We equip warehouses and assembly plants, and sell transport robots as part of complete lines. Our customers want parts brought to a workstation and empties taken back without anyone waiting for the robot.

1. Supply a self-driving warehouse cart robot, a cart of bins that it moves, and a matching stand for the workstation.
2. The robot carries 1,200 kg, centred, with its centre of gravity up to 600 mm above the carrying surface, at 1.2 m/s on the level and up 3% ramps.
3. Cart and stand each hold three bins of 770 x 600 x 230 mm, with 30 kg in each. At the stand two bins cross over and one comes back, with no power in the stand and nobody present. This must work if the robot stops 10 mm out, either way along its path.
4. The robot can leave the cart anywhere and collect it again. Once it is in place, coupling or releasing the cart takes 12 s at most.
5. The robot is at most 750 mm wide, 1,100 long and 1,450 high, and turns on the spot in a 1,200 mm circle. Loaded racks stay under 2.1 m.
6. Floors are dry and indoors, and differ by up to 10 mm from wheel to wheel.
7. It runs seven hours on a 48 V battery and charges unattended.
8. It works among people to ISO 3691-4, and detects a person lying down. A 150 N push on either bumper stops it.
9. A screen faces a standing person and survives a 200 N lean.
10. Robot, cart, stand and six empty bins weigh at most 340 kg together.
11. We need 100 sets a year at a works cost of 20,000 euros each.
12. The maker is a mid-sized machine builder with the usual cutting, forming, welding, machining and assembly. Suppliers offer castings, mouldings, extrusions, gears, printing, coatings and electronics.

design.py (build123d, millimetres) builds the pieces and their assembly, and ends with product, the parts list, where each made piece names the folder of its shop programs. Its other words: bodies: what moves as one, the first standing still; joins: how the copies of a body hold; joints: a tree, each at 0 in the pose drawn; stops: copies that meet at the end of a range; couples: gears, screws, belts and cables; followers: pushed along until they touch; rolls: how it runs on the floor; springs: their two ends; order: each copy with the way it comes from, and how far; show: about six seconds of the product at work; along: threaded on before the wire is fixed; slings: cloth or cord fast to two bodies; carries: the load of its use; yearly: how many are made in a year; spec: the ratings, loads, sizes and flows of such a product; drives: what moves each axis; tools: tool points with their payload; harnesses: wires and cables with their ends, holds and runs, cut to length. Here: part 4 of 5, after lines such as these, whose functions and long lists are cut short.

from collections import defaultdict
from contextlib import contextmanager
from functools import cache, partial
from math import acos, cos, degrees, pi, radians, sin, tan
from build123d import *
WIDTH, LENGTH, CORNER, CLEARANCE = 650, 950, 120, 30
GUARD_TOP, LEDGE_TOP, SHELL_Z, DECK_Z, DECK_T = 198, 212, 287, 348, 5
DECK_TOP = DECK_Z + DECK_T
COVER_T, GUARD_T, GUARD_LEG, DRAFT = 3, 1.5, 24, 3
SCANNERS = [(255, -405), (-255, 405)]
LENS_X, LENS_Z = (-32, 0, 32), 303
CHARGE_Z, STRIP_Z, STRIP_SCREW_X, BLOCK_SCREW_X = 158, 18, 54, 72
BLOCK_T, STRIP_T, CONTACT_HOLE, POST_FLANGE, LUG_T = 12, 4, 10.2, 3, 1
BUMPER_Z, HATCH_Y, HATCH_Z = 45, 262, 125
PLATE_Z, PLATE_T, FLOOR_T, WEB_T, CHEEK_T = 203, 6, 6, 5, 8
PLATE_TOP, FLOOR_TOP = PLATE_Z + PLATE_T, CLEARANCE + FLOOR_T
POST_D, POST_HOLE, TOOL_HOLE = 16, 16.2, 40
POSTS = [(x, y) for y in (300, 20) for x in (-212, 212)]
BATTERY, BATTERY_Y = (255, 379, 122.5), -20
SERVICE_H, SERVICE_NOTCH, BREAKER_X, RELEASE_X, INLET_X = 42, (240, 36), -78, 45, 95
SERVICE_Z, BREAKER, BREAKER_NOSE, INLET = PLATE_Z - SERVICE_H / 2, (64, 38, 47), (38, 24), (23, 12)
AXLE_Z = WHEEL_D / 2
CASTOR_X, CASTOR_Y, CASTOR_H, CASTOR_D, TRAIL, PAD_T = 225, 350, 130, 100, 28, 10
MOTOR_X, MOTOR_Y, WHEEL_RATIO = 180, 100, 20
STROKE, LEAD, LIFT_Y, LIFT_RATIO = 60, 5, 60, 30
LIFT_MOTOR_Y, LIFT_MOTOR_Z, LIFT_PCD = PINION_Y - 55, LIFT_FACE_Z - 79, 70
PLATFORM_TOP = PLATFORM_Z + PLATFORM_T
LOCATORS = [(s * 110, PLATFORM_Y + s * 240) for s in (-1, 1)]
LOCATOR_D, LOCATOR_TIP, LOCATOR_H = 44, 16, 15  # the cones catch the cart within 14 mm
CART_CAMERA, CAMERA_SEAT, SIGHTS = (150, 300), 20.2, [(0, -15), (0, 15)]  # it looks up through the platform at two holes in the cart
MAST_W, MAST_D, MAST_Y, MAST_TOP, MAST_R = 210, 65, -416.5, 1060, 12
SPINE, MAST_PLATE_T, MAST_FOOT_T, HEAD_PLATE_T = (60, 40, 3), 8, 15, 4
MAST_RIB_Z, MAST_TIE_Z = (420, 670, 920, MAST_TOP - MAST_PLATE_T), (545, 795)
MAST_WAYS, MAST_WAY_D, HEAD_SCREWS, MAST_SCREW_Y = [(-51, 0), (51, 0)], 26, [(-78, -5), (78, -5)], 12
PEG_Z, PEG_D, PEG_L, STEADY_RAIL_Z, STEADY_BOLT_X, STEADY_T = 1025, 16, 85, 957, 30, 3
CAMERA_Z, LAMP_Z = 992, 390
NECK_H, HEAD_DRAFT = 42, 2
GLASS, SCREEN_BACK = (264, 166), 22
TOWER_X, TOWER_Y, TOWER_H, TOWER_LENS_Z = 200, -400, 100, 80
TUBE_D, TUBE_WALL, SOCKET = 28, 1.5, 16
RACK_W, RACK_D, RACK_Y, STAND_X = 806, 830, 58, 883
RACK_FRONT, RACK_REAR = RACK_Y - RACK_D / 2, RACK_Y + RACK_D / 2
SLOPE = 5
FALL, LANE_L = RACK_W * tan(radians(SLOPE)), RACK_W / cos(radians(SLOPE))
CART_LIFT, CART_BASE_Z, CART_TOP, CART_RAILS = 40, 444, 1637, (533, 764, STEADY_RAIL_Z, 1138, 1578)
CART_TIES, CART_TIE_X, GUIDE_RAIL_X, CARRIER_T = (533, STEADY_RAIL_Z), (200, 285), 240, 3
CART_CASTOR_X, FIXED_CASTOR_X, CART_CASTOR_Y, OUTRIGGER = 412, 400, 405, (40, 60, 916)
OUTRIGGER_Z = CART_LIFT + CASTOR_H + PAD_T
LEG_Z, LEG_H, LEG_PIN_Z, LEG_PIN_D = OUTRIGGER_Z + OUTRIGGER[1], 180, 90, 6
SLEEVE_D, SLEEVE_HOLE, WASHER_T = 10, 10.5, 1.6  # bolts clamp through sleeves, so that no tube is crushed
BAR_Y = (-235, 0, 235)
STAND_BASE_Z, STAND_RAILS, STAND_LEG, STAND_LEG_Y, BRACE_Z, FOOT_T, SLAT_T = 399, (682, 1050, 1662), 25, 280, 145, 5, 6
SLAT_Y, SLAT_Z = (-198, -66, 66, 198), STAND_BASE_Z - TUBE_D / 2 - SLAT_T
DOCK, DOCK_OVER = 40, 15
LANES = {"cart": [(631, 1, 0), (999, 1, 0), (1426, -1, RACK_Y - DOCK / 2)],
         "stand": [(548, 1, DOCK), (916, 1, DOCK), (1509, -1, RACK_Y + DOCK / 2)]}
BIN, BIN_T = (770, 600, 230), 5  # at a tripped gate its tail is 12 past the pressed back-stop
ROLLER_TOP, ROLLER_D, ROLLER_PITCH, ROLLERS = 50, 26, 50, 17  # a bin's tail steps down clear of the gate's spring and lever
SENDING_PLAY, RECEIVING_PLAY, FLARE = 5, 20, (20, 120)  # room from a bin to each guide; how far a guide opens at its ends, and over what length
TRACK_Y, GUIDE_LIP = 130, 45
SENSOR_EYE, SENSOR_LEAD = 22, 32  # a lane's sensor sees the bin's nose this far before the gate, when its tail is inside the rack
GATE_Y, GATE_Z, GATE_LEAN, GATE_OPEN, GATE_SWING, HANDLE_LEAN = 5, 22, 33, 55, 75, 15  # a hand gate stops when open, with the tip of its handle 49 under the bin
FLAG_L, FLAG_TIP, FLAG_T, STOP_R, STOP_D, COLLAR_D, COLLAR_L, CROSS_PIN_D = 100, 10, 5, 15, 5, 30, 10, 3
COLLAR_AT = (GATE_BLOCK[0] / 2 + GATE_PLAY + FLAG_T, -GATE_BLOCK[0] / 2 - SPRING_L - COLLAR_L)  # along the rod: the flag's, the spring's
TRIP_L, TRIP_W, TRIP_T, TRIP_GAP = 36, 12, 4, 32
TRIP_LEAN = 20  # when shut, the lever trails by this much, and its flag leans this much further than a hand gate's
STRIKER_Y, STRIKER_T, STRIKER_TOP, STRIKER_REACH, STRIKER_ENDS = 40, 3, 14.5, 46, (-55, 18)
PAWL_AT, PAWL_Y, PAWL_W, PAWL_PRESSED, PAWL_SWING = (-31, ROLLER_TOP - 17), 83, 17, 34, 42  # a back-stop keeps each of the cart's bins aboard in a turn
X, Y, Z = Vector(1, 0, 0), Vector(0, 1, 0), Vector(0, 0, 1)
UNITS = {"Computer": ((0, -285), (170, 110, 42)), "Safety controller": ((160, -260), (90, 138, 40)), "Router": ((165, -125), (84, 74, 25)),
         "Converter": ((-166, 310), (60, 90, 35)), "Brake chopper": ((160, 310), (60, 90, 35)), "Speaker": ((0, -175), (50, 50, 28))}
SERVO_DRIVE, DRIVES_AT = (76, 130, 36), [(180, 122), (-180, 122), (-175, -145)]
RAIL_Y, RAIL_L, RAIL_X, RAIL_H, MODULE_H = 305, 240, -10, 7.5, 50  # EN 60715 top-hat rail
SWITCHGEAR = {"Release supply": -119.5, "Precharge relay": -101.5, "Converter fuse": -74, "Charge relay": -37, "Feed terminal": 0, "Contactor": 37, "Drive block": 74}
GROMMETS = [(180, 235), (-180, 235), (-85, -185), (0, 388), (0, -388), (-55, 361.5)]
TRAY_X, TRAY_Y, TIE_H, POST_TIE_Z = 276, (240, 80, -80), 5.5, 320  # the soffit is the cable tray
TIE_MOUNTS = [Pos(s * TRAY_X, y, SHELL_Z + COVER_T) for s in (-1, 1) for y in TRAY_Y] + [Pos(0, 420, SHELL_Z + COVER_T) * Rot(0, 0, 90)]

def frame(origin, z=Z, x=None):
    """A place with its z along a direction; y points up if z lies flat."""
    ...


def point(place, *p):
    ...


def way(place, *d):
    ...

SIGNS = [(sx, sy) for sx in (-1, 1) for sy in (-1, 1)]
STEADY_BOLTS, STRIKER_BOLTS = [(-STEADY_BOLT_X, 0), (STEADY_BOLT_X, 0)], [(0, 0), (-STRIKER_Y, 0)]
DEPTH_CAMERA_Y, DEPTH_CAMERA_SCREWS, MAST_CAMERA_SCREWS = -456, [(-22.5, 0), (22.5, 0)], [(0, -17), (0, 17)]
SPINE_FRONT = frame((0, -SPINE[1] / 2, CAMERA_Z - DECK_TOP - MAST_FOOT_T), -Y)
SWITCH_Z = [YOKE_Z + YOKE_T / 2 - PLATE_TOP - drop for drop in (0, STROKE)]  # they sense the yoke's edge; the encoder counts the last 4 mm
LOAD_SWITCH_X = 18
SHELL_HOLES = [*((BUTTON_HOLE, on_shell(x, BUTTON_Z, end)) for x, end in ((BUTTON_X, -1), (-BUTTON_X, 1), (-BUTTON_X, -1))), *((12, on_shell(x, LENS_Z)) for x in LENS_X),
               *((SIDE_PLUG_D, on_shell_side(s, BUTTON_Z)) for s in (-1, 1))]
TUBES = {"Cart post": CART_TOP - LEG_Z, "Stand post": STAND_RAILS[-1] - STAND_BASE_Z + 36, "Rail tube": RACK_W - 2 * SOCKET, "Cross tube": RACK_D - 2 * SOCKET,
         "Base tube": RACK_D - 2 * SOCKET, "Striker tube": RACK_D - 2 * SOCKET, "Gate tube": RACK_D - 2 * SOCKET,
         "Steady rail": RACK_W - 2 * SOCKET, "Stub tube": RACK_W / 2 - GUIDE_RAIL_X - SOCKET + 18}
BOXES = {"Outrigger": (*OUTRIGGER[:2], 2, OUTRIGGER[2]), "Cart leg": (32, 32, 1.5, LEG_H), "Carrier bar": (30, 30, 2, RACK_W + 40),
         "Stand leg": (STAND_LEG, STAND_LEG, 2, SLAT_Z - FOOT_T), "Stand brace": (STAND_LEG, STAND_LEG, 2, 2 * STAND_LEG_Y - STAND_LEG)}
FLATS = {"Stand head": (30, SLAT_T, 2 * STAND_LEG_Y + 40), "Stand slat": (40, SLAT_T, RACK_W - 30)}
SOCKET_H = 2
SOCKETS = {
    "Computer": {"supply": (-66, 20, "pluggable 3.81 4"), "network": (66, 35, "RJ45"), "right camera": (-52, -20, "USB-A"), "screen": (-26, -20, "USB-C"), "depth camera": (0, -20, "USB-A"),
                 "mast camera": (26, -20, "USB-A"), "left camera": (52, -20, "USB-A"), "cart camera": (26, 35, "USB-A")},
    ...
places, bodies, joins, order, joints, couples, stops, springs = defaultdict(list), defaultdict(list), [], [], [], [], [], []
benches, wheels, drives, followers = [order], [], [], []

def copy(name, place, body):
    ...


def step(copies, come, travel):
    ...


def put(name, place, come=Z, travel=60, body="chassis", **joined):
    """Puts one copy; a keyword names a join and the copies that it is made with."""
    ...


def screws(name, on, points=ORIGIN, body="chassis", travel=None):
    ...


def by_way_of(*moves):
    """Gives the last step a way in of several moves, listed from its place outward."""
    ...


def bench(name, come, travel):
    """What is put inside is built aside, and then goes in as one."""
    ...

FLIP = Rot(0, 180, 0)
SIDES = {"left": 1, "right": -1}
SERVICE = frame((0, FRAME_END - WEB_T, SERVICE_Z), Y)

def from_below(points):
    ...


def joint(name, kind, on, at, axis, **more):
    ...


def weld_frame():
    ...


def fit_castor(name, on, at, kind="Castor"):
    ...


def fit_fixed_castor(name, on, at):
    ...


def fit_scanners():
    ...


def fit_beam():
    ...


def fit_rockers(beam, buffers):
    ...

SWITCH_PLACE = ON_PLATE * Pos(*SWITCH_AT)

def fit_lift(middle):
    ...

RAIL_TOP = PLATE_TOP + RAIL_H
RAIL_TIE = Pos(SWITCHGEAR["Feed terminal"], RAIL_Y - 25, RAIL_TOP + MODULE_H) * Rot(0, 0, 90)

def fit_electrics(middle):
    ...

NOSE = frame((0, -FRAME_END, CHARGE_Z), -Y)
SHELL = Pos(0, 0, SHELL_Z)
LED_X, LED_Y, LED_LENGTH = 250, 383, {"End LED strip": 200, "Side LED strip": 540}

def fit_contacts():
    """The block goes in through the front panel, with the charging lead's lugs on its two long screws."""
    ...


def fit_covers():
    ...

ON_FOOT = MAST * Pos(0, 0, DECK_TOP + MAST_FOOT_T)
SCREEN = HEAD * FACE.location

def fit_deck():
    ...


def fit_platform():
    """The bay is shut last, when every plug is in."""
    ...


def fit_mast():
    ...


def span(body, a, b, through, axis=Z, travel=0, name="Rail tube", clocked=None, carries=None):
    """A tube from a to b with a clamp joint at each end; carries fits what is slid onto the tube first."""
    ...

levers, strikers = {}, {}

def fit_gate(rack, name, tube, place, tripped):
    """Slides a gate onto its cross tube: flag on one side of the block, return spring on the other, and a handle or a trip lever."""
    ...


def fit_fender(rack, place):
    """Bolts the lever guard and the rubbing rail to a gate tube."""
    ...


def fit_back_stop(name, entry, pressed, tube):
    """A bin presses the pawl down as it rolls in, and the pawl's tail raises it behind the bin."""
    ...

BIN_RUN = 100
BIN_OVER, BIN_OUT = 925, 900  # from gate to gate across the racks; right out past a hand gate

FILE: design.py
def fit_lane(rack, middle, posts, k, top):
    """Two cross tubes, the gate, four roller tracks, a sensor and the bin. A lane that takes bins from the other rack carries a striker."""
    z, down, y = LANES[rack][k]
    low, turn, tripped = middle + down * RACK_W / 2, Rot(0, 0, 90 - 90 * down), (down > 0) == (rack == "cart")
    gate, name, other, striker_y = f"{rack} gate {k + 1}", f"{rack} bin {k + 1}", "stand" if rack == "cart" else "cart", RACK_Y - down * STRIKER_Y
    with bench(f"{gate} tube", Z, top - z):
        tube = put("Gate tube" if tripped else "Cross tube", frame((low, RACK_Y + down * (SOCKET - RACK_D / 2), z), down * Y), body=rack)
        lever = fit_gate(rack, gate, tube, Pos(low, striker_y - down * TRIP_GAP if tripped else y + down * GATE_Y, z) * turn * Rot(0, 0, 180 * tripped), tripped)
        if tripped:
            fit_fender(rack, Pos(low, RACK_Y, z) * turn)
        for sy in (-1, 1):
            put("Tee joint", frame((low, RACK_Y + sy * RACK_D / 2, z), Z, -sy * Y), sy * Y, 50, rack, clamp=[tube, posts[down, sy]])
    ends = [(low - down * RACK_W, RACK_Y + sy * RACK_D / 2, z + FALL) for sy in (-down, down)]
    lane, rolling = Pos(middle, y, z + FALL / 2) * turn * Rot(0, SLOPE, 0), (rack, k) == ("cart", 2)
    back_stop = partial(fit_back_stop, f"back-stop {k + 1}", lane * Pos(-LANE_L / 2, PAWL_Y), PAWL_PRESSED * rolling) if rack == "cart" else None
    high = span(rack, *ends, [posts[-down, -down], posts[-down, down]], Z, top - z, "Cross tube" if tripped else "Striker tube", Z, back_stop)
    if tripped:
        levers[k] = gate, lever
    else:
        place = Pos(low - down * RACK_W, striker_y, z + FALL) * turn * Rot(0, 0, 180)
        strikers[k] = put("Striker", place, -down * X, 20, rack)
        bolt_to_tube(place * frame((TUBE_D / 2 + STRIKER_T, 0, 0), X), STRIKER_BOLTS, STRIKER_T, rack)
    up, edge_y = way(lane, 0, 0, 1), BIN[1] / 2 + (SENDING_PLAY if tripped else RECEIVING_PLAY) - GUIDE_LIP
    for about in (0, 180):
        inner = lane * Pos(0, TRACK_Y * cos(radians(about)))
        track = put("Roller track" if tripped else "Exit track", inner, up, 30, rack, snap=[tube, high])
        if not tripped:
            put("Brake pad", inner * Pos(LANE_L / 2, 0), up, 30, rack, glue=track)
        put("Guide track", lane * Rot(0, 0, about) * Pos(0, edge_y), up, 30, rack, snap=[tube, high])
    flag_x = -COLLAR_AT[0] if tripped else COLLAR_AT[0] - FLAG_T
    flag_z = GATE_Z + FLAG_L * cos(radians(GATE_LEAN + TRIP_LEAN * tripped)) + FLAG_TIP
    nose = LANE_L / 2 + flag_x * cos(radians(SLOPE)) - flag_z * sin(radians(SLOPE))
    put("Lane sensor", inner * Pos(nose - SENSOR_LEAD - SENSOR_EYE, 0), body=rack, clamp=track)
    by_way_of(way(lane, -20, 0, 0), -28 * up)
    at = lane * Pos(nose - BIN[0] / 2 - BIN_RUN * rolling, 0, ROLLER_TOP)
    with bench(name, Z, 40):
        shell = put("Bin body", at, body=name)
        for x in (-BIN[0] / 2, -BIN_T / 2, BIN[0] / 2 - BIN_T):
            put("Bin wall", at * frame((x, 0, 0), X), up, BIN[2], name, weld=shell)  # hot-air welded
    first = {f"{other} gate {k + 1}": GATE_OPEN, f"{other} bin {k + 1}": BIN_OUT, "stand": -DOCK} if tripped else {gate: GATE_OPEN}
    # The bin only lies on the rollers, with play between the guides; a gate holds it, and it steps down onto the other rack
    joint(name, "slide", rack, at.position, way(lane, 1, 0, 0), range=[0, BIN_OVER if tripped else BIN_OUT], after=first, loose=True, holds_by="load")


def fit_rack(rack, middle, posts, rails, top):
    """Rails and lanes go onto the posts from the lowest up."""
    for z, k in sorted([*((z, -1) for z in rails), *((lane[0], k) for k, lane in enumerate(LANES[rack]))]):
        if k >= 0:
            fit_lane(rack, middle, posts, k, top)
        elif rack == "cart" and z in CART_TIES:
            with bench(f"tied rails {z}", Z, top - z):
                tubes = [put("Steady rail" if (y, z) == (RACK_FRONT, STEADY_RAIL_Z) else "Rail tube", frame((SOCKET - RACK_W / 2, y, z), X), body=rack) for y in (RACK_FRONT, RACK_REAR)]
                for x in CART_TIE_X:
                    span(rack, (x, RACK_FRONT, z), (x, RACK_REAR, z), tubes, X, RACK_W / 2 + 20 - x, "Cross tube")
                for sx, sy in SIGNS:
                    put("Tee joint", frame((sx * RACK_W / 2, RACK_Y + sy * RACK_D / 2, z), Z, -sx * X), sx * X, 50, rack, clamp=[tubes[sy > 0], posts[sx, sy]])
        else:
            for sy in (-1, 1):
                span(rack, *((middle + sx * RACK_W / 2, RACK_Y + sy * RACK_D / 2, z) for sx in (-1, 1)), [posts[-1, sy], posts[1, sy]], Z, top - z)
    kind = f"{rack} post".capitalize()
    for post, foot in zip(posts.values(), places[kind]):
        put("Tube plug", foot * Pos(0, 0, TUBES[kind]), Z, 15, rack, press=post)
        if rack == "stand":
            put("Tube plug", foot * FLIP, -Z, 15, rack, press=post)


def base_side(rack, middle, sx, z, ends):
    """One side of a rack's base frame: its tube and two corner joints, pushed onto the tubes at the ends."""
    x, corners = middle + sx * RACK_W / 2, {}
    with bench(f"{rack} base side {sx}", sx * X, 60):
        tube = put("Base tube", frame((x, RACK_FRONT + SOCKET, z), Y), body=rack)
        for sy in (-1, 1):
            corners[sx, sy] = put("Corner joint", frame((x, RACK_Y + sy * RACK_D / 2, z), Z, -sx * X if sx == sy else -sy * Y), sy * Y, 50, rack, clamp=[tube, ends[sy > 0]])
    return corners


def bolt_through(name, on, points, grip, body, *stack):
    """Bolts and lock nuts. Each sleeve or washer is given with the depth of its far face under the head, and the side that it comes from."""
    for piece, depth, side in stack:
        step([copy(piece, on * Pos(x, y, -depth), body) for x, y in points], way(on, 0, 0, side), 60)
    screws(name, on, points, body)
    screws("Lock nut M6", on * Pos(0, 0, -grip) * FLIP, from_below(points), body, 16)


def bolt_to_tube(on, points, thickness, body):
    grip = thickness + TUBE_D + WASHER_T
    bolt_through("Cap screw M6x45", on, points, grip, body, ("Sleeve", thickness + TUBE_D, -1), ("Washer", grip, -1))


def build_cart():
    # The cart rests on the platform, over two locators; set down, it stands on its castors, the platform sinks clear and the robot drives out
    joint("cart", "slide", "lift", (*LOCATORS[0], PLATFORM_TOP), Z, range=[0, STROKE - CART_LIFT], lifts_off=True, comes_out=True)
    rear, corners, legs, z = put("Rail tube", frame((SOCKET - RACK_W / 2, RACK_REAR, CART_BASE_Z), X), body="cart"), {}, {}, CART_BASE_Z
    for sx in (-1, 1):  # the front stays open for the platform
        stub = f"Stub tube-{len(places['Stub tube']) + 1}"
        span("cart", (sx * GUIDE_RAIL_X, RACK_FRONT, z), (sx * GUIDE_RAIL_X, RACK_REAR, z), [stub, rear], sx * X, 180, "Cross tube")
        put("Stub tube", frame((sx * (RACK_W / 2 - SOCKET), RACK_FRONT, z), -sx * X), sx * X, 45, "cart")
        put("Tube plug", places["Stub tube"][-1] * Pos(0, 0, TUBES["Stub tube"]), -sx * X, 15, "cart", press=stub)
        corners |= base_side("cart", 0, sx, z, [stub, rear])
    with bench("carrier", Z, 40):
        sheet = put("Carrier plate", Pos(0, LIFT_Y, PLATFORM_TOP), body="cart")
        for y in BAR_Y:
            middle, half = Vector(0, RACK_Y + y, PLATFORM_TOP + CARRIER_T + 15), X * BOXES["Carrier bar"][3] / 2
            bar = put("Carrier bar", frame(middle - half, X), Z, 20, "cart", weld=sheet)
            for s in (-1, 1):
                put("Bar plug", frame(middle + s * half, s * X), s * X, 15, "cart", press=bar)
    bolt_through("Cap screw M6x70", Pos(0, RACK_Y, z + TUBE_D / 2 + 30), [(sx * RACK_W / 2, y) for sx in (-1, 1) for y in BAR_Y], 30 + TUBE_D + WASHER_T, "cart",
                 ("Sleeve", 30, -1), ("Sleeve", 30 + TUBE_D, -1), ("Washer", 30 + TUBE_D + WASHER_T, -1))
    posts = {(sx, sy): put("Cart post", Pos(sx * RACK_W / 2, RACK_Y + sy * RACK_D / 2, LEG_Z), Z, 230, "cart", clamp=corners[sx, sy]) for sx, sy in SIGNS}
    for side, sx in SIDES.items():
        with bench(f"{side} outrigger", -Z, LEG_H + 10):
            beam = put("Outrigger", frame((sx * RACK_W / 2, RACK_Y - OUTRIGGER[2] / 2, OUTRIGGER_Z + OUTRIGGER[1] / 2), Y), body="cart")
            for sy in (-1, 1):
                legs[sx, sy] = put("Cart leg", Pos(sx * RACK_W / 2, RACK_Y + sy * RACK_D / 2, LEG_Z), Z, 20, "cart", weld=beam)
                put("Castor pad", Pos(sx * (FIXED_CASTOR_X if sy > 0 else CART_CASTOR_X), RACK_Y + sy * CART_CASTOR_Y, OUTRIGGER_Z - PAD_T), -Z, 20, "cart", weld=beam)
            for sy in (-1, 1):
                put("Outrigger plug", frame((sx * RACK_W / 2, RACK_Y + sy * OUTRIGGER[2] / 2, OUTRIGGER_Z + OUTRIGGER[1] / 2), sy * Y), sy * Y, 15, "cart", press=beam)
            fit_castor(f"{side} front cart castor", "cart", (sx * CART_CASTOR_X, RACK_Y - CART_CASTOR_Y, OUTRIGGER_Z - PAD_T), "Cart castor")
            # The rear castors pass the stand's legs, so they don't swivel
            fit_fixed_castor(f"{side} rear cart castor", "cart", (sx * FIXED_CASTOR_X, RACK_Y + CART_CASTOR_Y, OUTRIGGER_Z - PAD_T))
    for sx, sy in SIGNS:
        put("Leg pin", frame((sx * RACK_W / 2, RACK_Y + sy * RACK_D / 2, LEG_Z + LEG_PIN_Z), Y), sy * Y, 40, "cart", press=[legs[sx, sy], posts[sx, sy]])
    fit_rack("cart", 0, posts, CART_RAILS, CART_TOP + 30)
    rail = Pos(0, RACK_FRONT, STEADY_RAIL_Z + TUBE_D / 2)
    stops.append({"joint": "cart", "at": STROKE - CART_LIFT, "between": [put("Steady fork", rail, -Y, 40, "cart"), "Steady peg-1"]})
    bolt_to_tube(rail * Pos(0, 0, STEADY_T), STEADY_BOLTS, STEADY_T, "cart")


def build_stand():
    # The stand is shimmed under its feet until its posts stand parallel to the docked cart's
    joint("stand", "slide", "chassis", (STAND_X, RACK_Y, 0), Y, range=[-DOCK - DOCK_OVER, DRIVE_OFF], loose=True)
    heads = []
    for sx in (-1, 1):
        x = STAND_X + sx * RACK_W / 2
        with bench(f"trestle {sx}", sx * X, 30):
            brace, legs = put("Stand brace", frame((x, RACK_Y - BOXES["Stand brace"][3] / 2, BRACE_Z), Y), body="stand"), []
            for sy in (-1, 1):
                spot = Pos(x, RACK_Y + sy * STAND_LEG_Y) * Rot(0, 0, 90 - 90 * sy)
                legs.append(put("Stand leg", spot * Pos(0, 0, FOOT_T), sy * Y, 20, "stand", weld=brace))
                foot = put("Stand foot", spot, -Z, 20, "stand", weld=legs[-1])
                put("Foot gusset", spot * frame((-FOOT_T / 2, STAND_LEG / 2, FOOT_T), X), sy * Y, 60, "stand", weld=[foot, legs[-1]])
            heads.append(put("Stand head", frame((x, RACK_Y - FLATS["Stand head"][2] / 2, SLAT_Z + SLAT_T / 2), Y), Z, 20, "stand", weld=legs))
    for y in SLAT_Y:
        put("Stand slat", frame((STAND_X - FLATS["Stand slat"][2] / 2, RACK_Y + y, SLAT_Z + SLAT_T / 2), X), Z, 20, "stand", weld=heads)
    with bench("stand base frame", Z, 40):
        ends = [put("Rail tube", frame((STAND_X + SOCKET - RACK_W / 2, y, STAND_BASE_Z), X), body="stand") for y in (RACK_FRONT, RACK_REAR)]
        corners = base_side("stand", STAND_X, -1, STAND_BASE_Z, ends) | base_side("stand", STAND_X, 1, STAND_BASE_Z, ends)
    bolt_through("Cap screw M6x45", Pos(STAND_X, RACK_Y, STAND_BASE_Z + TUBE_D / 2 + WASHER_T), [(sx * RACK_W / 2, sy * BAR_Y[-1]) for sx, sy in SIGNS], WASHER_T + TUBE_D + SLAT_T, "stand",
                 ("Sleeve", WASHER_T + TUBE_D, 1), ("Washer", WASHER_T, 1))
    posts = {(sx, sy): put("Stand post", Pos(STAND_X + sx * RACK_W / 2, RACK_Y + sy * RACK_D / 2, STAND_BASE_Z - 18), Z, 50, "stand", clamp=corners[sx, sy]) for sx, sy in SIGNS}
    fit_rack("stand", STAND_X, posts, STAND_RAILS, STAND_RAILS[-1] + 50)


DRIVE_OFF = 1100


def assemble():
    middle = weld_frame()
    fit_scanners()
    beam, buffers = fit_beam()
    fit_lift(middle)
    fit_rockers(beam, buffers)
    fit_electrics(middle)
    fit_covers()
    fit_contacts()
    fit_deck()
    fit_mast()
    fit_platform()
    with bench("cart", Z, 0):
        build_cart()
    by_way_of((LOCATOR_H + 2) * Z, LENGTH * Y)
    with bench("stand", X, 200):
        build_stand()
    followers.extend({"joint": gate, "between": [lever, strikers[k]], "toward": -1} for k, (gate, lever) in levers.items())
    followers.append({"joint": "back-stop 3", "between": ["Back-stop pawl-3", "Bin body-3", "Bin body-6"], "toward": -1})


assemble()


# Wiring
# 48 V, 50 A: battery > main breaker on the service plate > feed terminal > comb busbar > contactor, precharge relay, converter fuse, charge relay and release supply.
#   Contactor > drive block > wheel drives (25 A each, AWG10), lift drive (15 A, AWG12) and brake chopper (20 A, AWG12). Each drive feeds its motor, brake and encoder.
#   The fuses of drive block and converter are electronic: switching the main breaker off and on resets them, under any load and with the deck shut.
#   The precharge relay fills the drives' 3 mF through 47 ohms (1.1 A) for 0.7 s, so the contactor closes across 0.4 V.
#   Charging strips > charge relay (20 A, fused at 25 A, 6 mm2), closed by the board on the dock.
#   The charging socket (AWG10) lies behind that fuse but ahead of the relay, so a charger on a cable revives a flat battery.
# 24 V, 10 A: converter > distribution board, with a fuse each for computer, safety controller, router, screen and lights.
#   The safety controller feeds the scanners and, over the drive bus, the drives' logic and brakes.
# 24 V, 1.5 A: release supply > both wheel brakes, by a diode input on each drive that needs no logic. One contact of the latched release button switches it on,
#   so the robot can be pushed with converter, board or controller dead; the other has the controller keep the torque off.
# The power button resets the safety controller; held, its second contact makes the battery's own switch go on or off.
# Stop buttons, bumpers and scanners go to the safety controller. Every stop is of category 1: the motors brake, into the battery or the chopper,
#   and at standstill, or if the speed leaves its ramp, the controller drops both STO lines, and the holding brakes close.
#   Pulling away and braking in reverse are held to 0.7 m/s2, and backing to 0.2 m/s, so that a load 100 aft of the centre can't tip over.
#   Buttons, bumpers and faults also drop the contactor, and no reset is taken until its mirror contact has closed. A scanner's stop leaves it in.
# Each wheel's safety encoder sends sine and cosine straight to the safety controller, on an isolated output that the controller feeds.
#   The controller picks the scanners' field over three complementary pairs: fast, slow, turning and docking (under 0.3 m/s), each for the 650 body and for the 914 cart.
#   The cart's four hold unless the load switch sees the lift right down, and are cut out round its legs. The legs' shadows fall to the sides,
#   clear of the way ahead and astern, so with the cart aboard turns are held to 0.3 m/s at its corners.
# The lane sensors report by radio. The robot docks only when the three receiving lanes are empty, and leaves when the sending ones are clear and the bins are at their gates.
# The lift runs only at standstill, and takes a cart only when the cart camera finds it within the locators' reach.
# The lift's limit switches go to its drive; cameras and screen to the computer by USB; scanners to the router by Ethernet.

harnesses = []
TRAY_Z = SHELL_Z + COVER_T + TIE_H + 3.5
BUMPER_PINS = (1, 3)  # brown and blue of a three-pole M8 plug, IEC 61076-2-104


def end(on, by, at, out, row=None, **more):
    out = Vector(out).normalized()
    return {"on": on, "by": by, "at": list(at), "out": list(out), "row": list(row or (X if abs(out.X) < 0.01 else Z.cross(out))), **more}


def socket(name, port, k=1):
    at, size = UNITS.get(name) or (DRIVES_AT[k - 1], SERVO_DRIVE)
    x, y, plug = SOCKETS[name][port]
    return end(f"{name}-{k}", plug, (at[0] + x, at[1] + y, PLATE_TOP + size[2] + SOCKET_H), Z, keyed="coding pin and label")


def terminal(name, y, by="ferrule"):
    return end(f"{name}-1", by, (SWITCHGEAR[name], RAIL_Y + y, RAIL_TOP + MODULE_H), Z, pitch=8)


def header(ref):
    return {"board": "Distribution board-1", "ref": ref, "keyed": "label"}


def tray(side, lane, rows=(0, 1, 2)):
    """Ties along the soffit, from the rear forward: power runs on the -x side, signals on the +x side."""
    return [{"tie": f"Tie mount-{3 * (side > 0) + k + 1}", "at": [side * (TRAY_X + 10.5 * (lane - 2.5)), TRAY_Y[k], TRAY_Z], "along": [0, -1, 0]} for k in rows]


def rear_tie(lane):
    return {"tie": "Tie mount-7", "at": [0, TIE_MOUNTS[-1].position.Y + 12 * (lane - 2), TRAY_Z], "along": [1, 0, 0]}


def post_tie(side, lane):
    """On the inner side of a middle deck post, clear of the lift."""
    x, y = POSTS[2 + (side > 0)]
    return {"tie": f"Post tie mount-{1 + (side > 0)}", "at": [x - side * (POST_D / 2 + TIE_H + 3), y, POST_TIE_Z + 12 * (lane - 1)], "along": [0, 1, 0]}


def rail_tie(lane):
    """On the feed terminal."""
    return {"tie": "Rail tie mount-1", "at": list(point(RAIL_TIE, 5 * lane, 0, TIE_H + 2.5)), "along": [1, 0, 0]}


def through(k, dx=0, dy=0):
    """Up through a grommet of the middle plate."""
    return [(GROMMETS[k][0] + dx, GROMMETS[k][1] + dy, z) for z in (PLATE_Z - 8, PLATE_TOP + 10)]


def lead(name, a, route, b, wires=None, cable=None, cover=None, after="@upper shell", pins=None):
    """A harness from a to b. Wires are (net, size and colour, amps), pin for pin; a cable is (kind, diameter, cores or amps), and may name its pins at a."""
    holds = {f"t{k}": stop for k, stop in enumerate(route) if isinstance(stop, dict)}
    lengths = iter(FREE_LENGTHS[name])
    via = ["a", next(lengths)]
    for k, stop in enumerate(route):
        via += [f"t{k}", next(lengths)] if isinstance(stop, dict) else [list(stop)]
    harness = {"name": name, "after": after, "ends": {"a": a, "b": b}, "holds": holds, "runs": [{"via": via + ["b"], **({"cover": cover} if cover else {})}]}
    if wires:
        harness["wires"] = [[net, f"a.{k + 1}", f"b.{k + 1}", size, amps] for k, (net, size, amps) in enumerate(wires)]
    else:
        kind, d, cores = cable
        load = {"cores": [[net, str(pins[k] if pins else k + 1), str(k + 1), colour, amps] for k, (net, colour, amps) in enumerate(cores)]} if isinstance(cores, list) else {"amps": cores}
        harness["cables"] = [{"kind": kind, "d": d, "from": "a", "to": "b", **load}]
    harnesses.append(harness)
    return harness


def pair(plus, minus, size, amps):
    return [(plus, f"{size} red", amps), (minus, f"{size} black", amps)]


def cores(nets, amps=0.02):
    return [(net, colour, amps if k < 2 else 0.02) for k, (net, colour) in enumerate(zip(nets.split(), "brown blue white black green yellow grey pink red violet".split()))]


def with_can(plus, amps):
    return pair(plus, "GND", "0.75 mm2", amps) + [("CANH", "0.34 mm2 yellow", 0.05), ("CANL", "0.34 mm2 green", 0.05)]


FREE_LENGTHS = {  # from hold to hold
    "Battery": [140], "Main feed": [280], "Drive supply": [125], "Chopper supply": [120], "Left drive supply": [240], "Right drive supply": [505, 185],
    "Lift drive supply": [385, 165, 165, 115], "Socket charging": [275], "Converter supply": [120], "Board supply": [155, 165, 165, 255], "Charging": [340, 165, 165, 635],
    "Left motor": [255], "Left brake": [205], "Left encoder": [280], "Right motor": [255], "Right brake": [205], "Right encoder": [280],
    "Lift motor": [345], "Lift brake": [310], "Lift encoder": [365], "Lift upper limit": [315], "Lift lower limit": [345],
    "Bus to lift drive": [380], "Bus to right drive": [240, 125], "Bus to left drive": [275, 115], "Left speed": [285, 400], "Right speed": [530, 400], "Bus to battery": [575],
    "Precharge": [175], "Left release": [145, 320], "Right release": [205], "Release switch": [255], "Load switch": [250],
    "Front stop": [160], "Rear stop": [135, 430, 165, 165, 315], "Start button": [420], "Battery switch": [575, 165, 165, 455], "Front bumper": [415],
    "Rear bumper": [635, 165, 165, 255], "Brake release": [280, 410, 165, 165, 285], "Contactor coil": [300, 165, 165, 230], "Front scanner": [135],
    "Rear scanner": [280, 430, 165, 165, 340], "Front scanner data": [440], "Rear scanner data": [295, 360, 165, 165, 135],
    "Computer supply": [110], "Safety supply": [340], "Router supply": [390], "Network": [200], "Sounder": [235], "Charge relay coil": [325, 165, 165, 390],
    "Lights": [135], "Light link 1": [230], "Light link 2": [230], "Light link 3": [230], "Depth camera": [145], "Right camera": [295], "Left camera": [295],
    "Cart camera": [385, 290], "Mast camera": [365, 260, 235], "Screen video": [360, 260, 395], "Screen supply": [480, 265, 410], "Mast lamp": [340]}
USB, ETHERNET = ("USB cable", 3.8, 0.5), ("Cat6 slim patch cable", 3.8, 0.05)
BUS = ("6x0.34 screened cable", 5.4, cores("+24V GND STO1 STO2 CANH CANL", 1.5))
ENCODER = ("8x0.08 screened robot cable", 4.2, cores("+5V 0V A+ A- B+ B- Z+ Z-", 0.1))
SPEED = ("6x0.14 screened robot cable", 4.4, cores("+5V_SAFE 0V_SAFE SIN+ SIN- COS+ COS-", 0.1))
LIGHTS = [("+24V_LIGHT", "AWG24 red", 0.5), ("BLUE", "AWG24 blue", 0.25), ("GREEN", "AWG24 green", 0.25)]


def wire_power():
    def breaker(deep):
        return end("Main breaker-1", "ferrule", point(SERVICE, BREAKER_X + BREAKER[0] / 2, -4, -deep), -X, Z, pitch=8)

    lead("Battery", end("Battery-1", "SB50", (0, BATTERY_Y + BATTERY[1], 105), Y), [(0, 425, 115), (2, 446, 150), (20, 446, 175)], breaker(11), pair("+48V", "0V", "10 mm2 silicone", 41), after="Battery latch-1")
    lead("Main feed", breaker(33), [(18, 420, 170), (0, 402, 170), *through(3, -3), (-3, 380, 280), (0, 350, 312)], terminal("Feed terminal", 12), pair("+48V", "0V", "10 mm2 silicone", 41), after="Charging socket-1")
    lead("Drive supply", terminal("Contactor", 16), [(42, 345, 310), (68, 345, 310)], terminal("Drive block", 26), pair("+48V", "0V", "10 mm2 silicone", 36))
    lead("Precharge", terminal("Precharge relay", -30), [(-70, 270, 298), (10, 270, 298)], terminal("Contactor", -30), pair("+48V", "0V", "0.75 mm2", 1.1))
    lead("Chopper supply", terminal("Drive block", 11), [(112, 314, 298)], socket("Brake chopper", "in"), pair("+48V", "0V", "AWG12 silicone", 2))
    lead("Left drive supply", terminal("Drive block", -3), [(105, 285, 310), (145, 190, 305)], socket("Servo drive", "power", 1), pair("+48V", "0V", "AWG10 silicone", 18))
    lead("Right drive supply", terminal("Drive block", -32), [(50, 296, 328), (-200, 326, 330), (-285, 295, 312), *tray(-1, 4, [0]), (-270, 170, 305)], socket("Servo drive", "power", 2), pair("+48V", "0V", "AWG10 silicone", 18))
    lead("Lift drive supply", terminal("Drive block", -16), [(50, 284, 312), (-200, 272, 312), *tray(-1, 0), (-230, -118, 302)], socket("Servo drive", "power", 3), pair("+48V", "0V", "AWG12 silicone", 9))
    lead("Socket charging", end("Charging socket-1", "solder", point(SERVICE, INLET_X, 0, WEB_T - 16), -Y, pitch=11), [(-85, 400, 178), *through(5, -5), (-58, 358, 290), (-45, 338, 305)], terminal("Charge relay", 20),
         pair("+48V", "0V", "AWG10 silicone", 20), after="Charging socket-1")
    lead("Converter supply", terminal("Converter fuse", 5), [(-112, 310, 298)], socket("Converter", "in"), pair("+48V", "0V", "1.5 mm2", 5))
    lead("Board supply", socket("Converter", "out"), [(-200, 284, 298), (-245, 280, 300), *tray(-1, 1), (-250, -200, 305), (-205, -250, 290)], header("J1"), pair("+24V", "GND", "AWG16", 5.5))
    stud = [point(NOSE, -STRIP_SCREW_X, s * STRIP_Z, -POST_FLANGE) for s in (1, -1)]
    charge = lead("Charging", terminal("Charge relay", 7), [(-75, 322, 312), (-240, 325, 305), *tray(-1, 3), (-280, -300, 300), (-200, -352, 302), (-70, -344, 285), (-25, -366, 262), *through(4, -4)[::-1]],
                  end("Contact post-2", "ring M5", stud[0], X, Y), pair("CHARGE", "0V", "6 mm2 silicone", 20))
    charge["ends"]["c"] = end("Contact post-1", "ring M5", stud[1], X, Y)
    charge["holds"]["y"] = {"at": [-4, -400, 172], "along": [0, -0.7, -0.7]}
    charge["runs"][0]["via"][-1] = "y"
    charge["runs"] += [["y", 75, "b"], ["y", 90, "c"]]
    charge["wires"][1][2] = "c.1"


def wire_motors():
    for k, (side, s) in enumerate(SIDES.items(), 1):
        x = s * MOTOR_X
        lead(f"{side} motor".capitalize(), end(f"Wheel motor stator-{k}", "lead", (x - 6, 185, AXLE_Z + 40), (0, 1, 0.6), pitch=4), [(x - 8, 222, 150), *through(k - 1, -6, -2), (x - 12, 212, 288)], socket("Servo drive", "motor", k),
             [(net, f"2.5 mm2 silicone {colour}", 16) for net, colour in zip("UVW", ("yellow", "green", "blue"))])
        lead(f"{side} brake".capitalize(), end(f"Wheel motor brake-{k}", "lead", (x, 224, AXLE_Z + 38.5), Z, pitch=2), [*through(k - 1, 7, -4), (x + 14, 205, 272)], socket("Servo drive", "brake", k), pair("BRAKE+", "BRAKE-", "AWG22 silicone", 0.5))
        lead(f"{side} encoder".capitalize(), end(f"Wheel motor encoder-{k}", "lead", (x, 244, AXLE_Z + 35), Z), [*through(k - 1, 3, 7), (x + 10, 228, 280), (x + 16, 185, 300)], socket("Servo drive", "encoder", k), cable=ENCODER)
    lead("Lift motor", end("Lift motor stator-1", "lead", (-30, -175, LIFT_MOTOR_Z), -X, Y, pitch=4), [(-72, -178, 140), *through(2, 0, 6), (-110, -150, 285), (-165, -105, 295)], socket("Servo drive", "motor", 3),
         [(net, f"1.5 mm2 silicone {colour}", 9) for net, colour in zip("UVW", ("yellow", "green", "blue"))])
    lead("Lift brake", end("Lift motor brake-1", "lead", (-28.5, -240, LIFT_MOTOR_Z), -X, Y, pitch=2), [(-62, -220, 145), *through(2, 7, -4), (-100, -140, 268), (-140, -102, 275)], socket("Servo drive", "brake", 3), pair("BRAKE+", "BRAKE-", "AWG22 silicone", 0.3))
    lead("Lift encoder", end("Lift motor encoder-1", "lead", (-25, -268, LIFT_MOTOR_Z), -X), [(-75, -240, 135), *through(2, -5, -6), (-100, -175, 280), (-135, -138, 300)], socket("Servo drive", "encoder", 3), cable=ENCODER)
    for k, (port, z) in enumerate(zip(("upper limit", "lower limit"), SWITCH_Z), 1):
        lead(f"Lift {port}", end(f"Limit switch-{k}", "lead", point(SWITCH_PLACE, 0, -24, z), -Y), [(50, -130, PLATE_TOP + z - 6), (-120, -200 - 6 * k, 290)], socket("Servo drive", port, 3), cable=("3x0.14 cable", 3, cores("+24V GND LIMIT")))
    lead("Bus to lift drive", socket("Safety controller", "bus"), [(100, -208, 305), (-115, -175, 318)], socket("Servo drive", "bus in", 3), cable=BUS)
    lead("Bus to right drive", socket("Servo drive", "bus out", 3), [(-200, -130, 318), post_tie(-1, 0), (-178, 75, 305)], socket("Servo drive", "bus in", 2), cable=BUS)
    lead("Bus to left drive", socket("Safety controller", "left bus"), [(190, -165, 320), post_tie(1, 0), (198, 75, 305)], socket("Servo drive", "bus in", 1), cable=BUS)
    for k, (side, s) in enumerate(SIDES.items(), 1):
        ahead = [(150, -165, 328)] if s > 0 else [(100, -228, 325), (-130, -140, 333)]
        lead(f"{side} speed".capitalize(), {**socket("Safety controller", f"{side} speed"), "fitted_in_place": True}, [*ahead, post_tie(s, 1), (s * 196, 150, 324), (s * MOTOR_X - 4, 226, 292), *through(k - 1, -4, 8)[::-1]],
             end(f"Wheel motor encoder-{k}", "lead", (s * MOTOR_X - 7, 244, AXLE_Z + 34.5), Z), cable=SPEED)
    release = pair("+24V_RELEASE", "RELEASE_RETURN", "AWG22", 0.5)
    lead("Left release", terminal("Release supply", -16), [(-90, 284, 298), rail_tie(-1), (60, 258, 282), (135, 235, 280), (160, 135, 285)], socket("Servo drive", "release", 1), release)
    lead("Right release", terminal("Release supply", -30), [(-124, 245, 295), (-140, 150, 285)], socket("Servo drive", "release", 2), release)
    lead("Bus to battery", end("Battery-1", "Micro-Fit 2x3", (45, BATTERY_Y + BATTERY[1], 110), Y), [(38, 412, 135), *through(3, 8, -3), (60, 368, 255), (115, 320, 265), (135, 170, 285), (150, 120, 296)], socket("Servo drive", "bus out", 1), cable=BUS, after="Battery latch-1")


def wire_safety():
    def safety(port):
        return socket("Safety controller", port)

    def button(name, k, aside=0):
        place = SHELL * SHELL_HOLES[k][1]
        return end(name, "lead", point(place, aside, 0, -30 if k == 2 else -36), way(place, 0, 0, -1))

    def scanner(k, aside):
        inward = Vector(-1, 1).normalized() * (1 if k == 1 else -1)
        return end(f"Safety scanner-{k}", "lead", Vector(*SCANNERS[k - 1], PLATE_TOP + 9) + inward * 38.8 + Z.cross(inward) * aside, inward)

    stop, edge, scan = ("4x0.25 cable", 4.2, cores("STOP1 TEST1 STOP2 TEST2")), ("2x0.25 cable", 3.4, cores("EDGE TEST")), ("10x0.14 cable", 5.4, cores("+24V GND OSSD1 OSSD2 FIELD_A1 FIELD_A2 FIELD_B1 FIELD_B2 FIELD_C1 FIELD_C2", 0.2))
    lead("Front stop", button("Stop button-1", 0), [(125, -360, 312)], safety("front stop"), cable=stop)
    lead("Rear stop", button("Stop button-2", 1), [(-90, 412, 315), rear_tie(2), (230, 400, 300), *tray(1, 4), (280, -250, 300), (215, -279, 300)], safety("rear stop"), cable=stop)
    lead("Start button", button("Power button-1", 2), [(-108, -355, 325), (-40, -275, 332), (100, -279, 305)], safety("reset"), cable=("2x0.25 cable", 3.4, cores("START TEST")))
    lead("Battery switch", end("Battery-1", "Micro-Fit 2x1", (-45, BATTERY_Y + BATTERY[1], 110), Y), [(-35, 410, 140), *through(3, -6, 8), (-50, 380, 278), (-160, 366, 318), (-280, 310, 308), *tray(-1, 5), (-290, -260, 305), (-170, -385, 318)],
         button("Power button-1", 2, -6), cable=("2x0.25 cable", 3.4, cores("WAKE WAKE_RETURN")))
    lead("Front bumper", end("Bumper edge-1", "M8 3", (0, GUARD_T - LENGTH / 2, BUMPER_Z + 2), Y), [(5, -415, 58), (20, -392, 130), *through(4, 8), (30, -360, 262), (105, -315, 285)], safety("front bumper"), cable=edge, pins=BUMPER_PINS)
    lead("Rear bumper", end("Bumper edge-2", "M8 3", (0, LENGTH / 2 - GUARD_T, BUMPER_Z + 2), -Y), [(-15, 420, 62), (-45, 440, 100), (-20, 420, 150), *through(3, 7, 6), (50, 378, 278), (150, 365, 305), (245, 330, 300), *tray(1, 2),
         (260, -215, 300), (215, -241, 300)], safety("rear bumper"), cable=edge, pins=BUMPER_PINS)
    lead("Brake release", end("Release button-1", "lead", point(SERVICE, RELEASE_X - 4, 0, WEB_T - 30), -Y), [(-43, 390, 178), *through(5, 8, 2), (-42, 372, 300), (-25, 425, 305), rear_tie(3), (225, 385, 308), *tray(1, 3), (270, -232, 300), (215, -260, 300)],
         {**safety("brake release"), "fitted_in_place": True}, cable=("2x0.25 cable", 3.4, cores("RELEASE TEST")))
    lead("Release switch", end("Release button-1", "lead", point(SERVICE, RELEASE_X + 4, 0, WEB_T - 30), -Y), [(-51, 392, 182), *through(5, 2, 9), (-70, 366, 285), (-108, 340, 298)],
         terminal("Release supply", 20), cable=("2x0.25 cable", 3.4, cores("ENABLE ENABLE_RETURN")))
    lead("Load switch", end("Load switch-1", "lead", point(SWITCH_PLACE, LOAD_SWITCH_X, -24, SWITCH_Z[1]), -Y), [(98, -150, 295), (150, -225, 325)], safety("load"), cable=("4x0.14 cable", 3.5, cores("+24V GND DOWN1 DOWN2")))
    coil = lead("Contactor coil", terminal("Contactor", -4), [(60, 305, 325), (160, 290, 315), (240, 272, 302), *tray(1, 1), (250, -200, 300), (215, -222, 300)], safety("contactor"),
                pair("COIL+", "COIL-", "0.5 mm2", 0.2) + [("MIRROR", "0.25 mm2 white", 0.02), ("TEST", "0.25 mm2 grey", 0.02)], cover="tape")
    coil["ends"]["c"] = terminal("Precharge relay", -8)
    coil["runs"].append(["c", 125, [-70, 292, 296], "rail", 300, [70, 262, 290], [160, 272, 300], [240, 272, 302], "t3"])
    coil["holds"]["rail"] = rail_tie(1)
    coil["wires"] += [[net, f"c.{k}", f"b.{k + 4}", size, amps] for k, (net, size, amps) in enumerate(pair("PRECHARGE+", "PRECHARGE-", "0.25 mm2", 0.03), 1)]
    lead("Front scanner", scanner(1, -4.5), [(205, -358, 225), (194, -345, 278)], {**safety("front scanner"), "fitted_in_place": True}, cable=scan)
    lead("Rear scanner", scanner(2, 4.5), [(-195, 362, 235), (-150, 368, 290), (-80, 390, 305), rear_tie(1), (215, 405, 315), *tray(1, 5), (290, -268, 300), (215, -298, 300)], safety("rear scanner"), cable=scan)
    lead("Front scanner data", scanner(1, 4.5), [(180, -355, 222), (104, -330, 235), (100, -200, 260), (135, -118, 298)], socket("Router", "front scanner"), cable=ETHERNET)
    lead("Rear scanner data", scanner(2, -4.5), [(-203, 345, 240), (-160, 352, 288), (-70, 378, 305), rear_tie(0), (200, 360, 315), *tray(1, 0), (235, -135, 302)], socket("Router", "rear scanner"), cable=ETHERNET)

def wire_controls():
    lead("Computer supply", header("J2"), [(-95, -265, 285)], socket("Computer", "supply"), with_can("+24V_PC", 1.5), cover="twisted")
    lead("Safety supply", header("J3"), [(-100, -240, 280), (60, -224, 282), (105, -245, 288)], socket("Safety controller", "supply"), with_can("+24V_SAFE", 2.5), cover="twisted")
    lead("Router supply", header("J4"), [(-120, -228, 262), (40, -215, 262), (110, -125, 268)], socket("Router", "supply"), pair("+24V_NET", "GND", "AWG22", 0.2))
    lead("Network", socket("Computer", "network"), [(80, -230, 318), (125, -165, 305)], socket("Router", "computer"), cable=ETHERNET)
    lead("Sounder", header("J8"), [(-105, -260, 262), (-40, -200, 265)], socket("Speaker", "in"), pair("+24V_LIGHT", "SOUNDER", "AWG24", 0.1))
    lead("Charge relay coil", terminal("Charge relay", -6), [(-70, 298, 325), (-190, 288, 325), (-255, 285, 308), *tray(-1, 2), (-262, -260, 302), (-190, -320, 295)], header("J9"), pair("+24V_LIGHT", "RELAY", "AWG24", 0.1))

    def strip(kind, k, at, out):
        return end(f"{kind} LED strip-{k}", "solder", (*at, SHELL_Z - 2), out, Z.cross(out), pitch=2.5)

    side, tail = LED_LENGTH["Side LED strip"] / 2, LED_LENGTH["End LED strip"] / 2
    lead("Lights", header("J6"), [(-205, -325, 268), (-240, -305, 280)], strip("Side", 1, (-LED_X, -side), -Y), LIGHTS)
    for k, (sx, sy) in enumerate(((-1, 1), (1, 1), (1, -1)), 1):
        lead(f"Light link {k}", strip("Side", 1 + (sx > 0), (sx * LED_X, sy * side), sy * Y), [(sx * 238, sy * 325, 282), (sx * 190, sy * 378, 282)], strip("End", 1 + (sy > 0), (sx * tail, sy * LED_Y), sx * X), LIGHTS)


def wire_mast():
    def rise(k, dx, dy, top):
        """Up through the ribs, and tied to the spine between them."""
        stations = {z: (MAST_WAYS[k][0] + dx, MAST_Y + dy, z) for z in (DECK_Z - 4, *(z + 4 for z in MAST_RIB_Z), top)}
        stations |= {z: {"tie": f"Mast tie mount-{2 * k + n}", "at": [(2 * k - 1) * (SPINE[0] / 2 + TIE_H + 2.5), MAST_Y - dx, z], "along": [0, 0, 1]} for n, z in enumerate(MAST_TIE_Z, 1)}
        return [stations[z] for z in sorted(stations) if z <= top]

    def screen(plug, x):
        return end("Touch screen-1", plug, point(SCREEN, x, -25, -SCREEN_BACK), way(SCREEN, 0, 0, -1))

    lead("Depth camera", socket("Computer", "depth camera"), [(0, -340, 312), (0, -400, 304)], end("Depth camera-1", "USB-C", (0, DEPTH_CAMERA_Y + 12.5, LENS_Z), Y), cable=USB)
    for k, (side, s) in enumerate((("right", -1), ("left", 1)), 1):
        lead(f"{side} camera".capitalize(), socket("Computer", f"{side} camera"), [(s * 80, -325, 320), (s * 175, -388, 325), (s * TOWER_X, TOWER_Y - 3, DECK_TOP + 5)],
             end(f"Side camera-{k}", "lead", (s * TOWER_X, TOWER_Y - 9, DECK_TOP + TOWER_LENS_Z - 10), -Z), cable=USB, after=f"@camera tower {k}")
    lead("Cart camera", socket("Computer", "cart camera"), [(50, -205, 335), (185, -80, 338), post_tie(1, 2), (185, 200, 336)], end("Cart camera-1", "lead", (CART_CAMERA[0], CART_CAMERA[1] - 10, DECK_TOP - 12), -Y),
         cable=USB, after="Cart camera-1")
    lead("Mast camera", socket("Computer", "mast camera"), [(32, -340, 315), (48, -392, 312), *rise(1, 0, -4, 940), (45, -438, 975)], end("Mast camera-1", "lead", point(ON_FOOT * SPINE_FRONT, 13, 0, 4.5), X), cable=USB, after="Mast camera-1")
    lead("Screen video", socket("Computer", "screen"), [(-30, -340, 312), (-44, -392, 312), *rise(0, 5, 0, MAST_TOP + NECK_H), (-58, -400, 1135)], screen("USB-C", -66), cable=USB, after="Bezel-1")
    lead("Screen supply", header("J5"), [(-130, -295, 290), (-62, -338, 305), (-56, -385, 310), *rise(0, -5, 3, MAST_TOP + NECK_H), (-76, -406, 1138)], screen("Micro-Fit 2x1", -88), cable=("2x0.34 cable", 3.8, cores("+24V_HMI GND", 0.35)), after="Bezel-1")
    lead("Mast lamp", header("J7"), [(-125, -338, 295), (-62, -348, 300), (-50, -390, 305), *rise(0, 0, -7, DECK_TOP + 22), (-30, -441, LAMP_Z - 2)], end("Mast lamp-1", "lead", (-4, MAST_Y - MAST_D / 2 + 7, LAMP_Z), -X, Z, pitch=1.6),
         pair("+24V_LIGHT", "LAMP", "AWG24", 0.02), after="Mast back-1")


wire_power()
wire_motors()
wire_safety()
wire_controls()
wire_mast()


# Bill of materials

WHEEL_MOTOR = "brushless servo motor 80 mm 48 V 750 W 3000 rpm 2.4 N m, with brake 4 N m and keyed 1024 line sine-cosine safety encoder PL d with two isolated outputs"
LIFT_MOTOR = "brushless servo motor 60 mm 48 V 400 W 3000 rpm 1.27 N m, with brake 1.5 N m and 1000 line encoder"
WHEEL_GEARBOX = "right-angle planetary reducer 90 mm 20:1"
LIFT_GEARBOX = "right-angle planetary reducer 60 mm 30:1"
CASTOR = "twin-wheel swivel castor 100 mm, 400 kg, sealed bearings"
CART_CASTOR = "swivel castor 100 mm, 150 kg"
FIXED_CASTOR = "fixed castor 100 mm, 150 kg"
BACK_STOP = "gravity back-stop for lean tube 28 mm, with its clamp and M6 bolt"

MADE = {
    "Middle plate": ("mild steel S235", "#3a3d40 paint"),
    "Lift bed": ("mild steel S235", "#3a3d40 paint"),
    "Floor plate": ("mild steel S235", "#3a3d40 paint"),
    "Web": ("mild steel S235", "#3a3d40 paint"),
    "Cross rib": ("mild steel S235", "#3a3d40 paint"),
    "Cheek": ("mild steel S235", "#3a3d40 paint"),
    "Cheek bridge": ("mild steel S235", "#3a3d40 paint"),
    "Service plate": ("mild steel S235", "#3a3d40 paint"),
    "Bulkhead": ("mild steel S235", "#3a3d40 paint"),
    "Nose plate": ("mild steel S235", "#3a3d40 paint"),
    "Nose gusset": ("mild steel S235", "#3a3d40 paint"),
    "Deck post": ("mild steel S235", "#3a3d40 paint"),
    "Mast post": ("mild steel S235", "#3a3d40 paint"),
    "Cover hanger": ("mild steel S235", "#3a3d40 paint"),
    "Battery stop": ("mild steel S235", "#3a3d40 paint"),
    "Mast foot": ("mild steel S235", "#3a3d40 paint"),
    "Mast spine": ("mild steel S235", "#3a3d40 paint"),
    "Mast rib": ("mild steel S235", "#3a3d40 paint"),
    "Steady peg": ("mild steel S235", "#3a3d40 paint"),
    "Steady fork": ("mild steel S235", "zinc steel"),
    "Striker": ("mild steel S235", "zinc steel"),
    "Spring arbor": ("mild steel S235", "zinc steel"),
    "Battery latch": ("mild steel S235", "zinc steel"),
    "Head plate": ("mild steel S235", "zinc steel"),
    "Rocker": ("mild steel S235", "zinc steel"),
    "Castor beam": ("mild steel S235", "zinc steel"),
    "Castor pad": ("mild steel S235", "zinc steel"),
    "Pin keeper": ("mild steel S235", "zinc steel"),
    "Bearing cap": ("mild steel S235", "zinc steel"),
    "Lift flange": ("mild steel S235", "zinc steel"),
    "Lift yoke": ("mild steel S235", "zinc steel"),
    "Switch bracket": ("mild steel S235", "zinc steel"),
    "Gate flag": ("mild steel S235", "zinc steel"),
    "Hand gate flag": ("mild steel S235", "zinc steel"),
    "Trip lever": ("mild steel S235", "zinc steel"),
    "Gate collar": ("mild steel S235", "zinc steel"),
    "Sleeve": ("mild steel S235", "zinc steel"),
    "Cart locator": ("mild steel S235", "zinc steel"),
    "Pivot boss": ("mild steel S235", "zinc steel"),
    "Pivot pin": ("steel C45", "steel"),
    "Hub housing": ("steel C45", "steel"),
    "Axle": ("steel C45", "steel"),
    "Inner spacer": ("steel C45", "steel"),
    "Outer spacer": ("steel C45", "steel"),
    "Screw gear": ("steel C45", "steel"),
    "Lift pinion": ("steel C45", "steel"),
    "Pinion spacer": ("steel C45", "steel"),
    "Idler gear": ("steel C45", "steel"),
    "Stop disc": ("steel C45", "steel"),
    "Gate rod": ("steel C45", "zinc steel"),
    "Gate spindle": ("mild steel S235", "zinc steel"),
    "Pivot bush": ("phosphor bronze", "bronze"),
    "Wheel centre": ("cast iron", "zinc steel"),
    "Jack housing": ("aluminium 6061-T6", "aluminium"),
    "Idler post": ("aluminium 6061-T6", "aluminium"),
    "Column guide": ("aluminium 6061-T6", "aluminium"),
    "Lift column": ("steel C45", "chrome"),
    "Platform": ("steel S355", "#1c1c1e paint"),
    "Platform rib": ("steel S355", "#1c1c1e paint"),
    "Deck": ("mild steel S235", "#2b2b2c paint"),
    "Mast seat": ("mild steel S235", "#2b2b2c paint"),
    "Front lid": ("mild steel S235", "#2b2b2c paint"),
    "Rear lid": ("mild steel S235", "#2b2b2c paint"),
    "Corner guard": ("stainless steel 304", "stainless steel"),
    "Corner strip": ("stainless steel 304", "stainless steel"),
    "Bumper bar": ("aluminium 6063-T6", "aluminium"),
    "Service hatch": ("stainless steel 304", "stainless steel"),
    "Kick strip": ("stainless steel 304", "stainless steel"),
    "Front panel": ("ABS", "#f4f4f4 plastic"),
    "Rear panel": ("ABS", "#f4f4f4 plastic"),
    "Side panel": ("ABS", "#f4f4f4 plastic"),
    "Ledge": ("ABS", "#f4f4f4 plastic"),
    "Soffit": ("ABS", "#f4f4f4 plastic"),
    "Upper shell": ("ABS", "#f4f4f4 plastic"),
    "Mast front": ("ABS", "#f4f4f4 plastic"),
    "Mast back": ("ABS", "#f4f4f4 plastic"),
    "Gear cover": ("ABS", "black plastic"),
    "Light band": ("acrylic", "#d3d8dc plastic"),
    "Camera window": ("acrylic", "clear"),
    "Sensor panel": ("acrylic", "#9a9a9c plastic"),
    "Contact block": ("acetal (POM)", "#f2ddd2 plastic"),
    "Charging strip": ("copper", "copper"),
    "Contact post": ("brass C360", "brass"),
    "Head back": ("PA12", "#f4f4f4 paint"),
    "Neck": ("PA12", "#f4f4f4 paint"),
    "Bezel": ("PA12", "#f4f4f4 paint"),
    "Camera tower": ("PA12", "#2b2b2c plastic"),
    "Distribution board": ("FR4", "green"),
    "Cart post": ("aluminium 6063-T6", "#98999d anodised"),
    "Stand post": ("aluminium 6063-T6", "#98999d anodised"),
    "Rail tube": ("aluminium 6063-T6", "#98999d anodised"),
    "Cross tube": ("aluminium 6063-T6", "#98999d anodised"),
    "Base tube": ("aluminium 6063-T6", "#98999d anodised"),
    "Striker tube": ("aluminium 6063-T6", "#98999d anodised"),
    "Gate tube": ("aluminium 6063-T6", "#98999d anodised"),
    "Steady rail": ("aluminium 6063-T6", "#98999d anodised"),
    "Stub tube": ("aluminium 6063-T6", "#98999d anodised"),
    "Gate block": ("aluminium 6063-T6", "#98999d anodised"),
    "Outrigger": ("mild steel S235", "zinc steel"),
    "Cart leg": ("mild steel S235", "zinc steel"),
    "Carrier bar": ("mild steel S235", "#55565a paint"),
    "Carrier plate": ("mild steel S235", "#55565a paint"),
    "Stand leg": ("mild steel S235", "#85868a paint"),
    "Stand brace": ("mild steel S235", "#85868a paint"),
    "Stand head": ("mild steel S235", "#85868a paint"),
    "Stand slat": ("mild steel S235", "#85868a paint"),
    "Stand foot": ("mild steel S235", "#85868a paint"),
    "Foot gusset": ("mild steel S235", "#85868a paint"),
    "Rubbing rail": ("acetal (POM)", "#454545 plastic"),
    "Lever guard": ("PA12", "#454545 plastic"),
    "Bin body": ("PP", "#454545 plastic"),
    "Bin wall": ("PP", "#454545 plastic"),
}
BOUGHT = {
    "Wheel motor stator": (WHEEL_MOTOR, "#1c1c1e paint", 1900),
    "Wheel motor rotor": (WHEEL_MOTOR, "steel", 900),
    "Wheel motor brake": (WHEEL_MOTOR, "steel", 700),
    "Wheel motor encoder": (WHEEL_MOTOR, "black plastic", 120),
    "Lift motor stator": (LIFT_MOTOR, "#1c1c1e paint", 950),
    "Lift motor rotor": (LIFT_MOTOR, "steel", 420),
    "Lift motor brake": (LIFT_MOTOR, "steel", 400),
    "Lift motor encoder": (LIFT_MOTOR, "black plastic", 90),
    "Wheel reducer": (WHEEL_GEARBOX, "aluminium", 2900),
    "Wheel reducer output": (WHEEL_GEARBOX, "steel", 900),
    "Wheel reducer input": (WHEEL_GEARBOX, "steel", 300),
    "Lift reducer": (LIFT_GEARBOX, "aluminium", 1300),
    "Lift reducer output": (LIFT_GEARBOX, "steel", 550),
    "Lift reducer input": (LIFT_GEARBOX, "steel", 100),
    "Tyre": ("press-on tyre 180 x 50 / 150, polyurethane 93 Shore A on a steel band", "#303030 plastic", 1000),
    "Wheel bearing outer ring": ("BEARING 6205",),
    "Wheel bearing inner ring": ("BEARING 6205",),
    "Idler bearing outer ring": ("BEARING 6805",),
    "Idler bearing inner ring": ("BEARING 6805",),
    "Thrust bearing outer ring": ("angular-contact ball bearing pair 7202 DB", "steel", 60),
    "Thrust bearing inner ring": ("angular-contact ball bearing pair 7202 DB", "steel", 35),
    "Lip seal": ("shaft lip seal 32 x 47 x 7, rubber NBR", "black rubber", 12),
    "Wiper": ("rod wiper 60 x 68 x 5, rubber NBR", "black rubber", 6),
    "Guide bush": ("wrapped PTFE-lined bronze bush 60 x 65 x 30", "bronze", 110),
    "Axle locknut": ("shaft nut KM5, M25 x 1.5, with thread lock", "steel", 30),
    "Jack locknut": ("shaft nut KM2, M15 x 1, with thread lock", "steel", 10),
    "Axle key": ("parallel key DIN 6885 A 6 x 6 x 32", "steel", 9),
    "Gear key": ("parallel key DIN 6885 A 5 x 5 x 16", "steel", 3),
    "Pinion key": ("parallel key DIN 6885 A 5 x 5 x 20", "steel", 4),
    "End washer": ("large washer ISO 7094 6", "zinc steel", 5),
    "Flange dowel": ("hardened dowel pin ISO 8734 5 x 10", "steel", 2),
    "Grease nipple": ("grease nipple DIN 71412 A M6", "zinc steel", 3),
    "Idler washer": ("large washer ISO 7094 8", "zinc steel", 13),
    "Ball screw": ("ball screw 20 x 5 with flanged nut and machined ends", "steel", 340),
    "Ball nut": ("ball screw 20 x 5 with flanged nut and machined ends", "steel", 300),
    "Castor plate": (CASTOR, "zinc steel", 550),
    "Castor fork": (CASTOR, "zinc steel", 700),
    "Castor wheel": (CASTOR, "#303030 plastic", 900),
    "Cart castor plate": (CART_CASTOR, "zinc steel", 300),
    "Cart castor fork": (CART_CASTOR, "zinc steel", 350),
    "Cart castor wheel": (CART_CASTOR, "black plastic", 250),
    "Fixed castor fork": (FIXED_CASTOR, "zinc steel", 450),
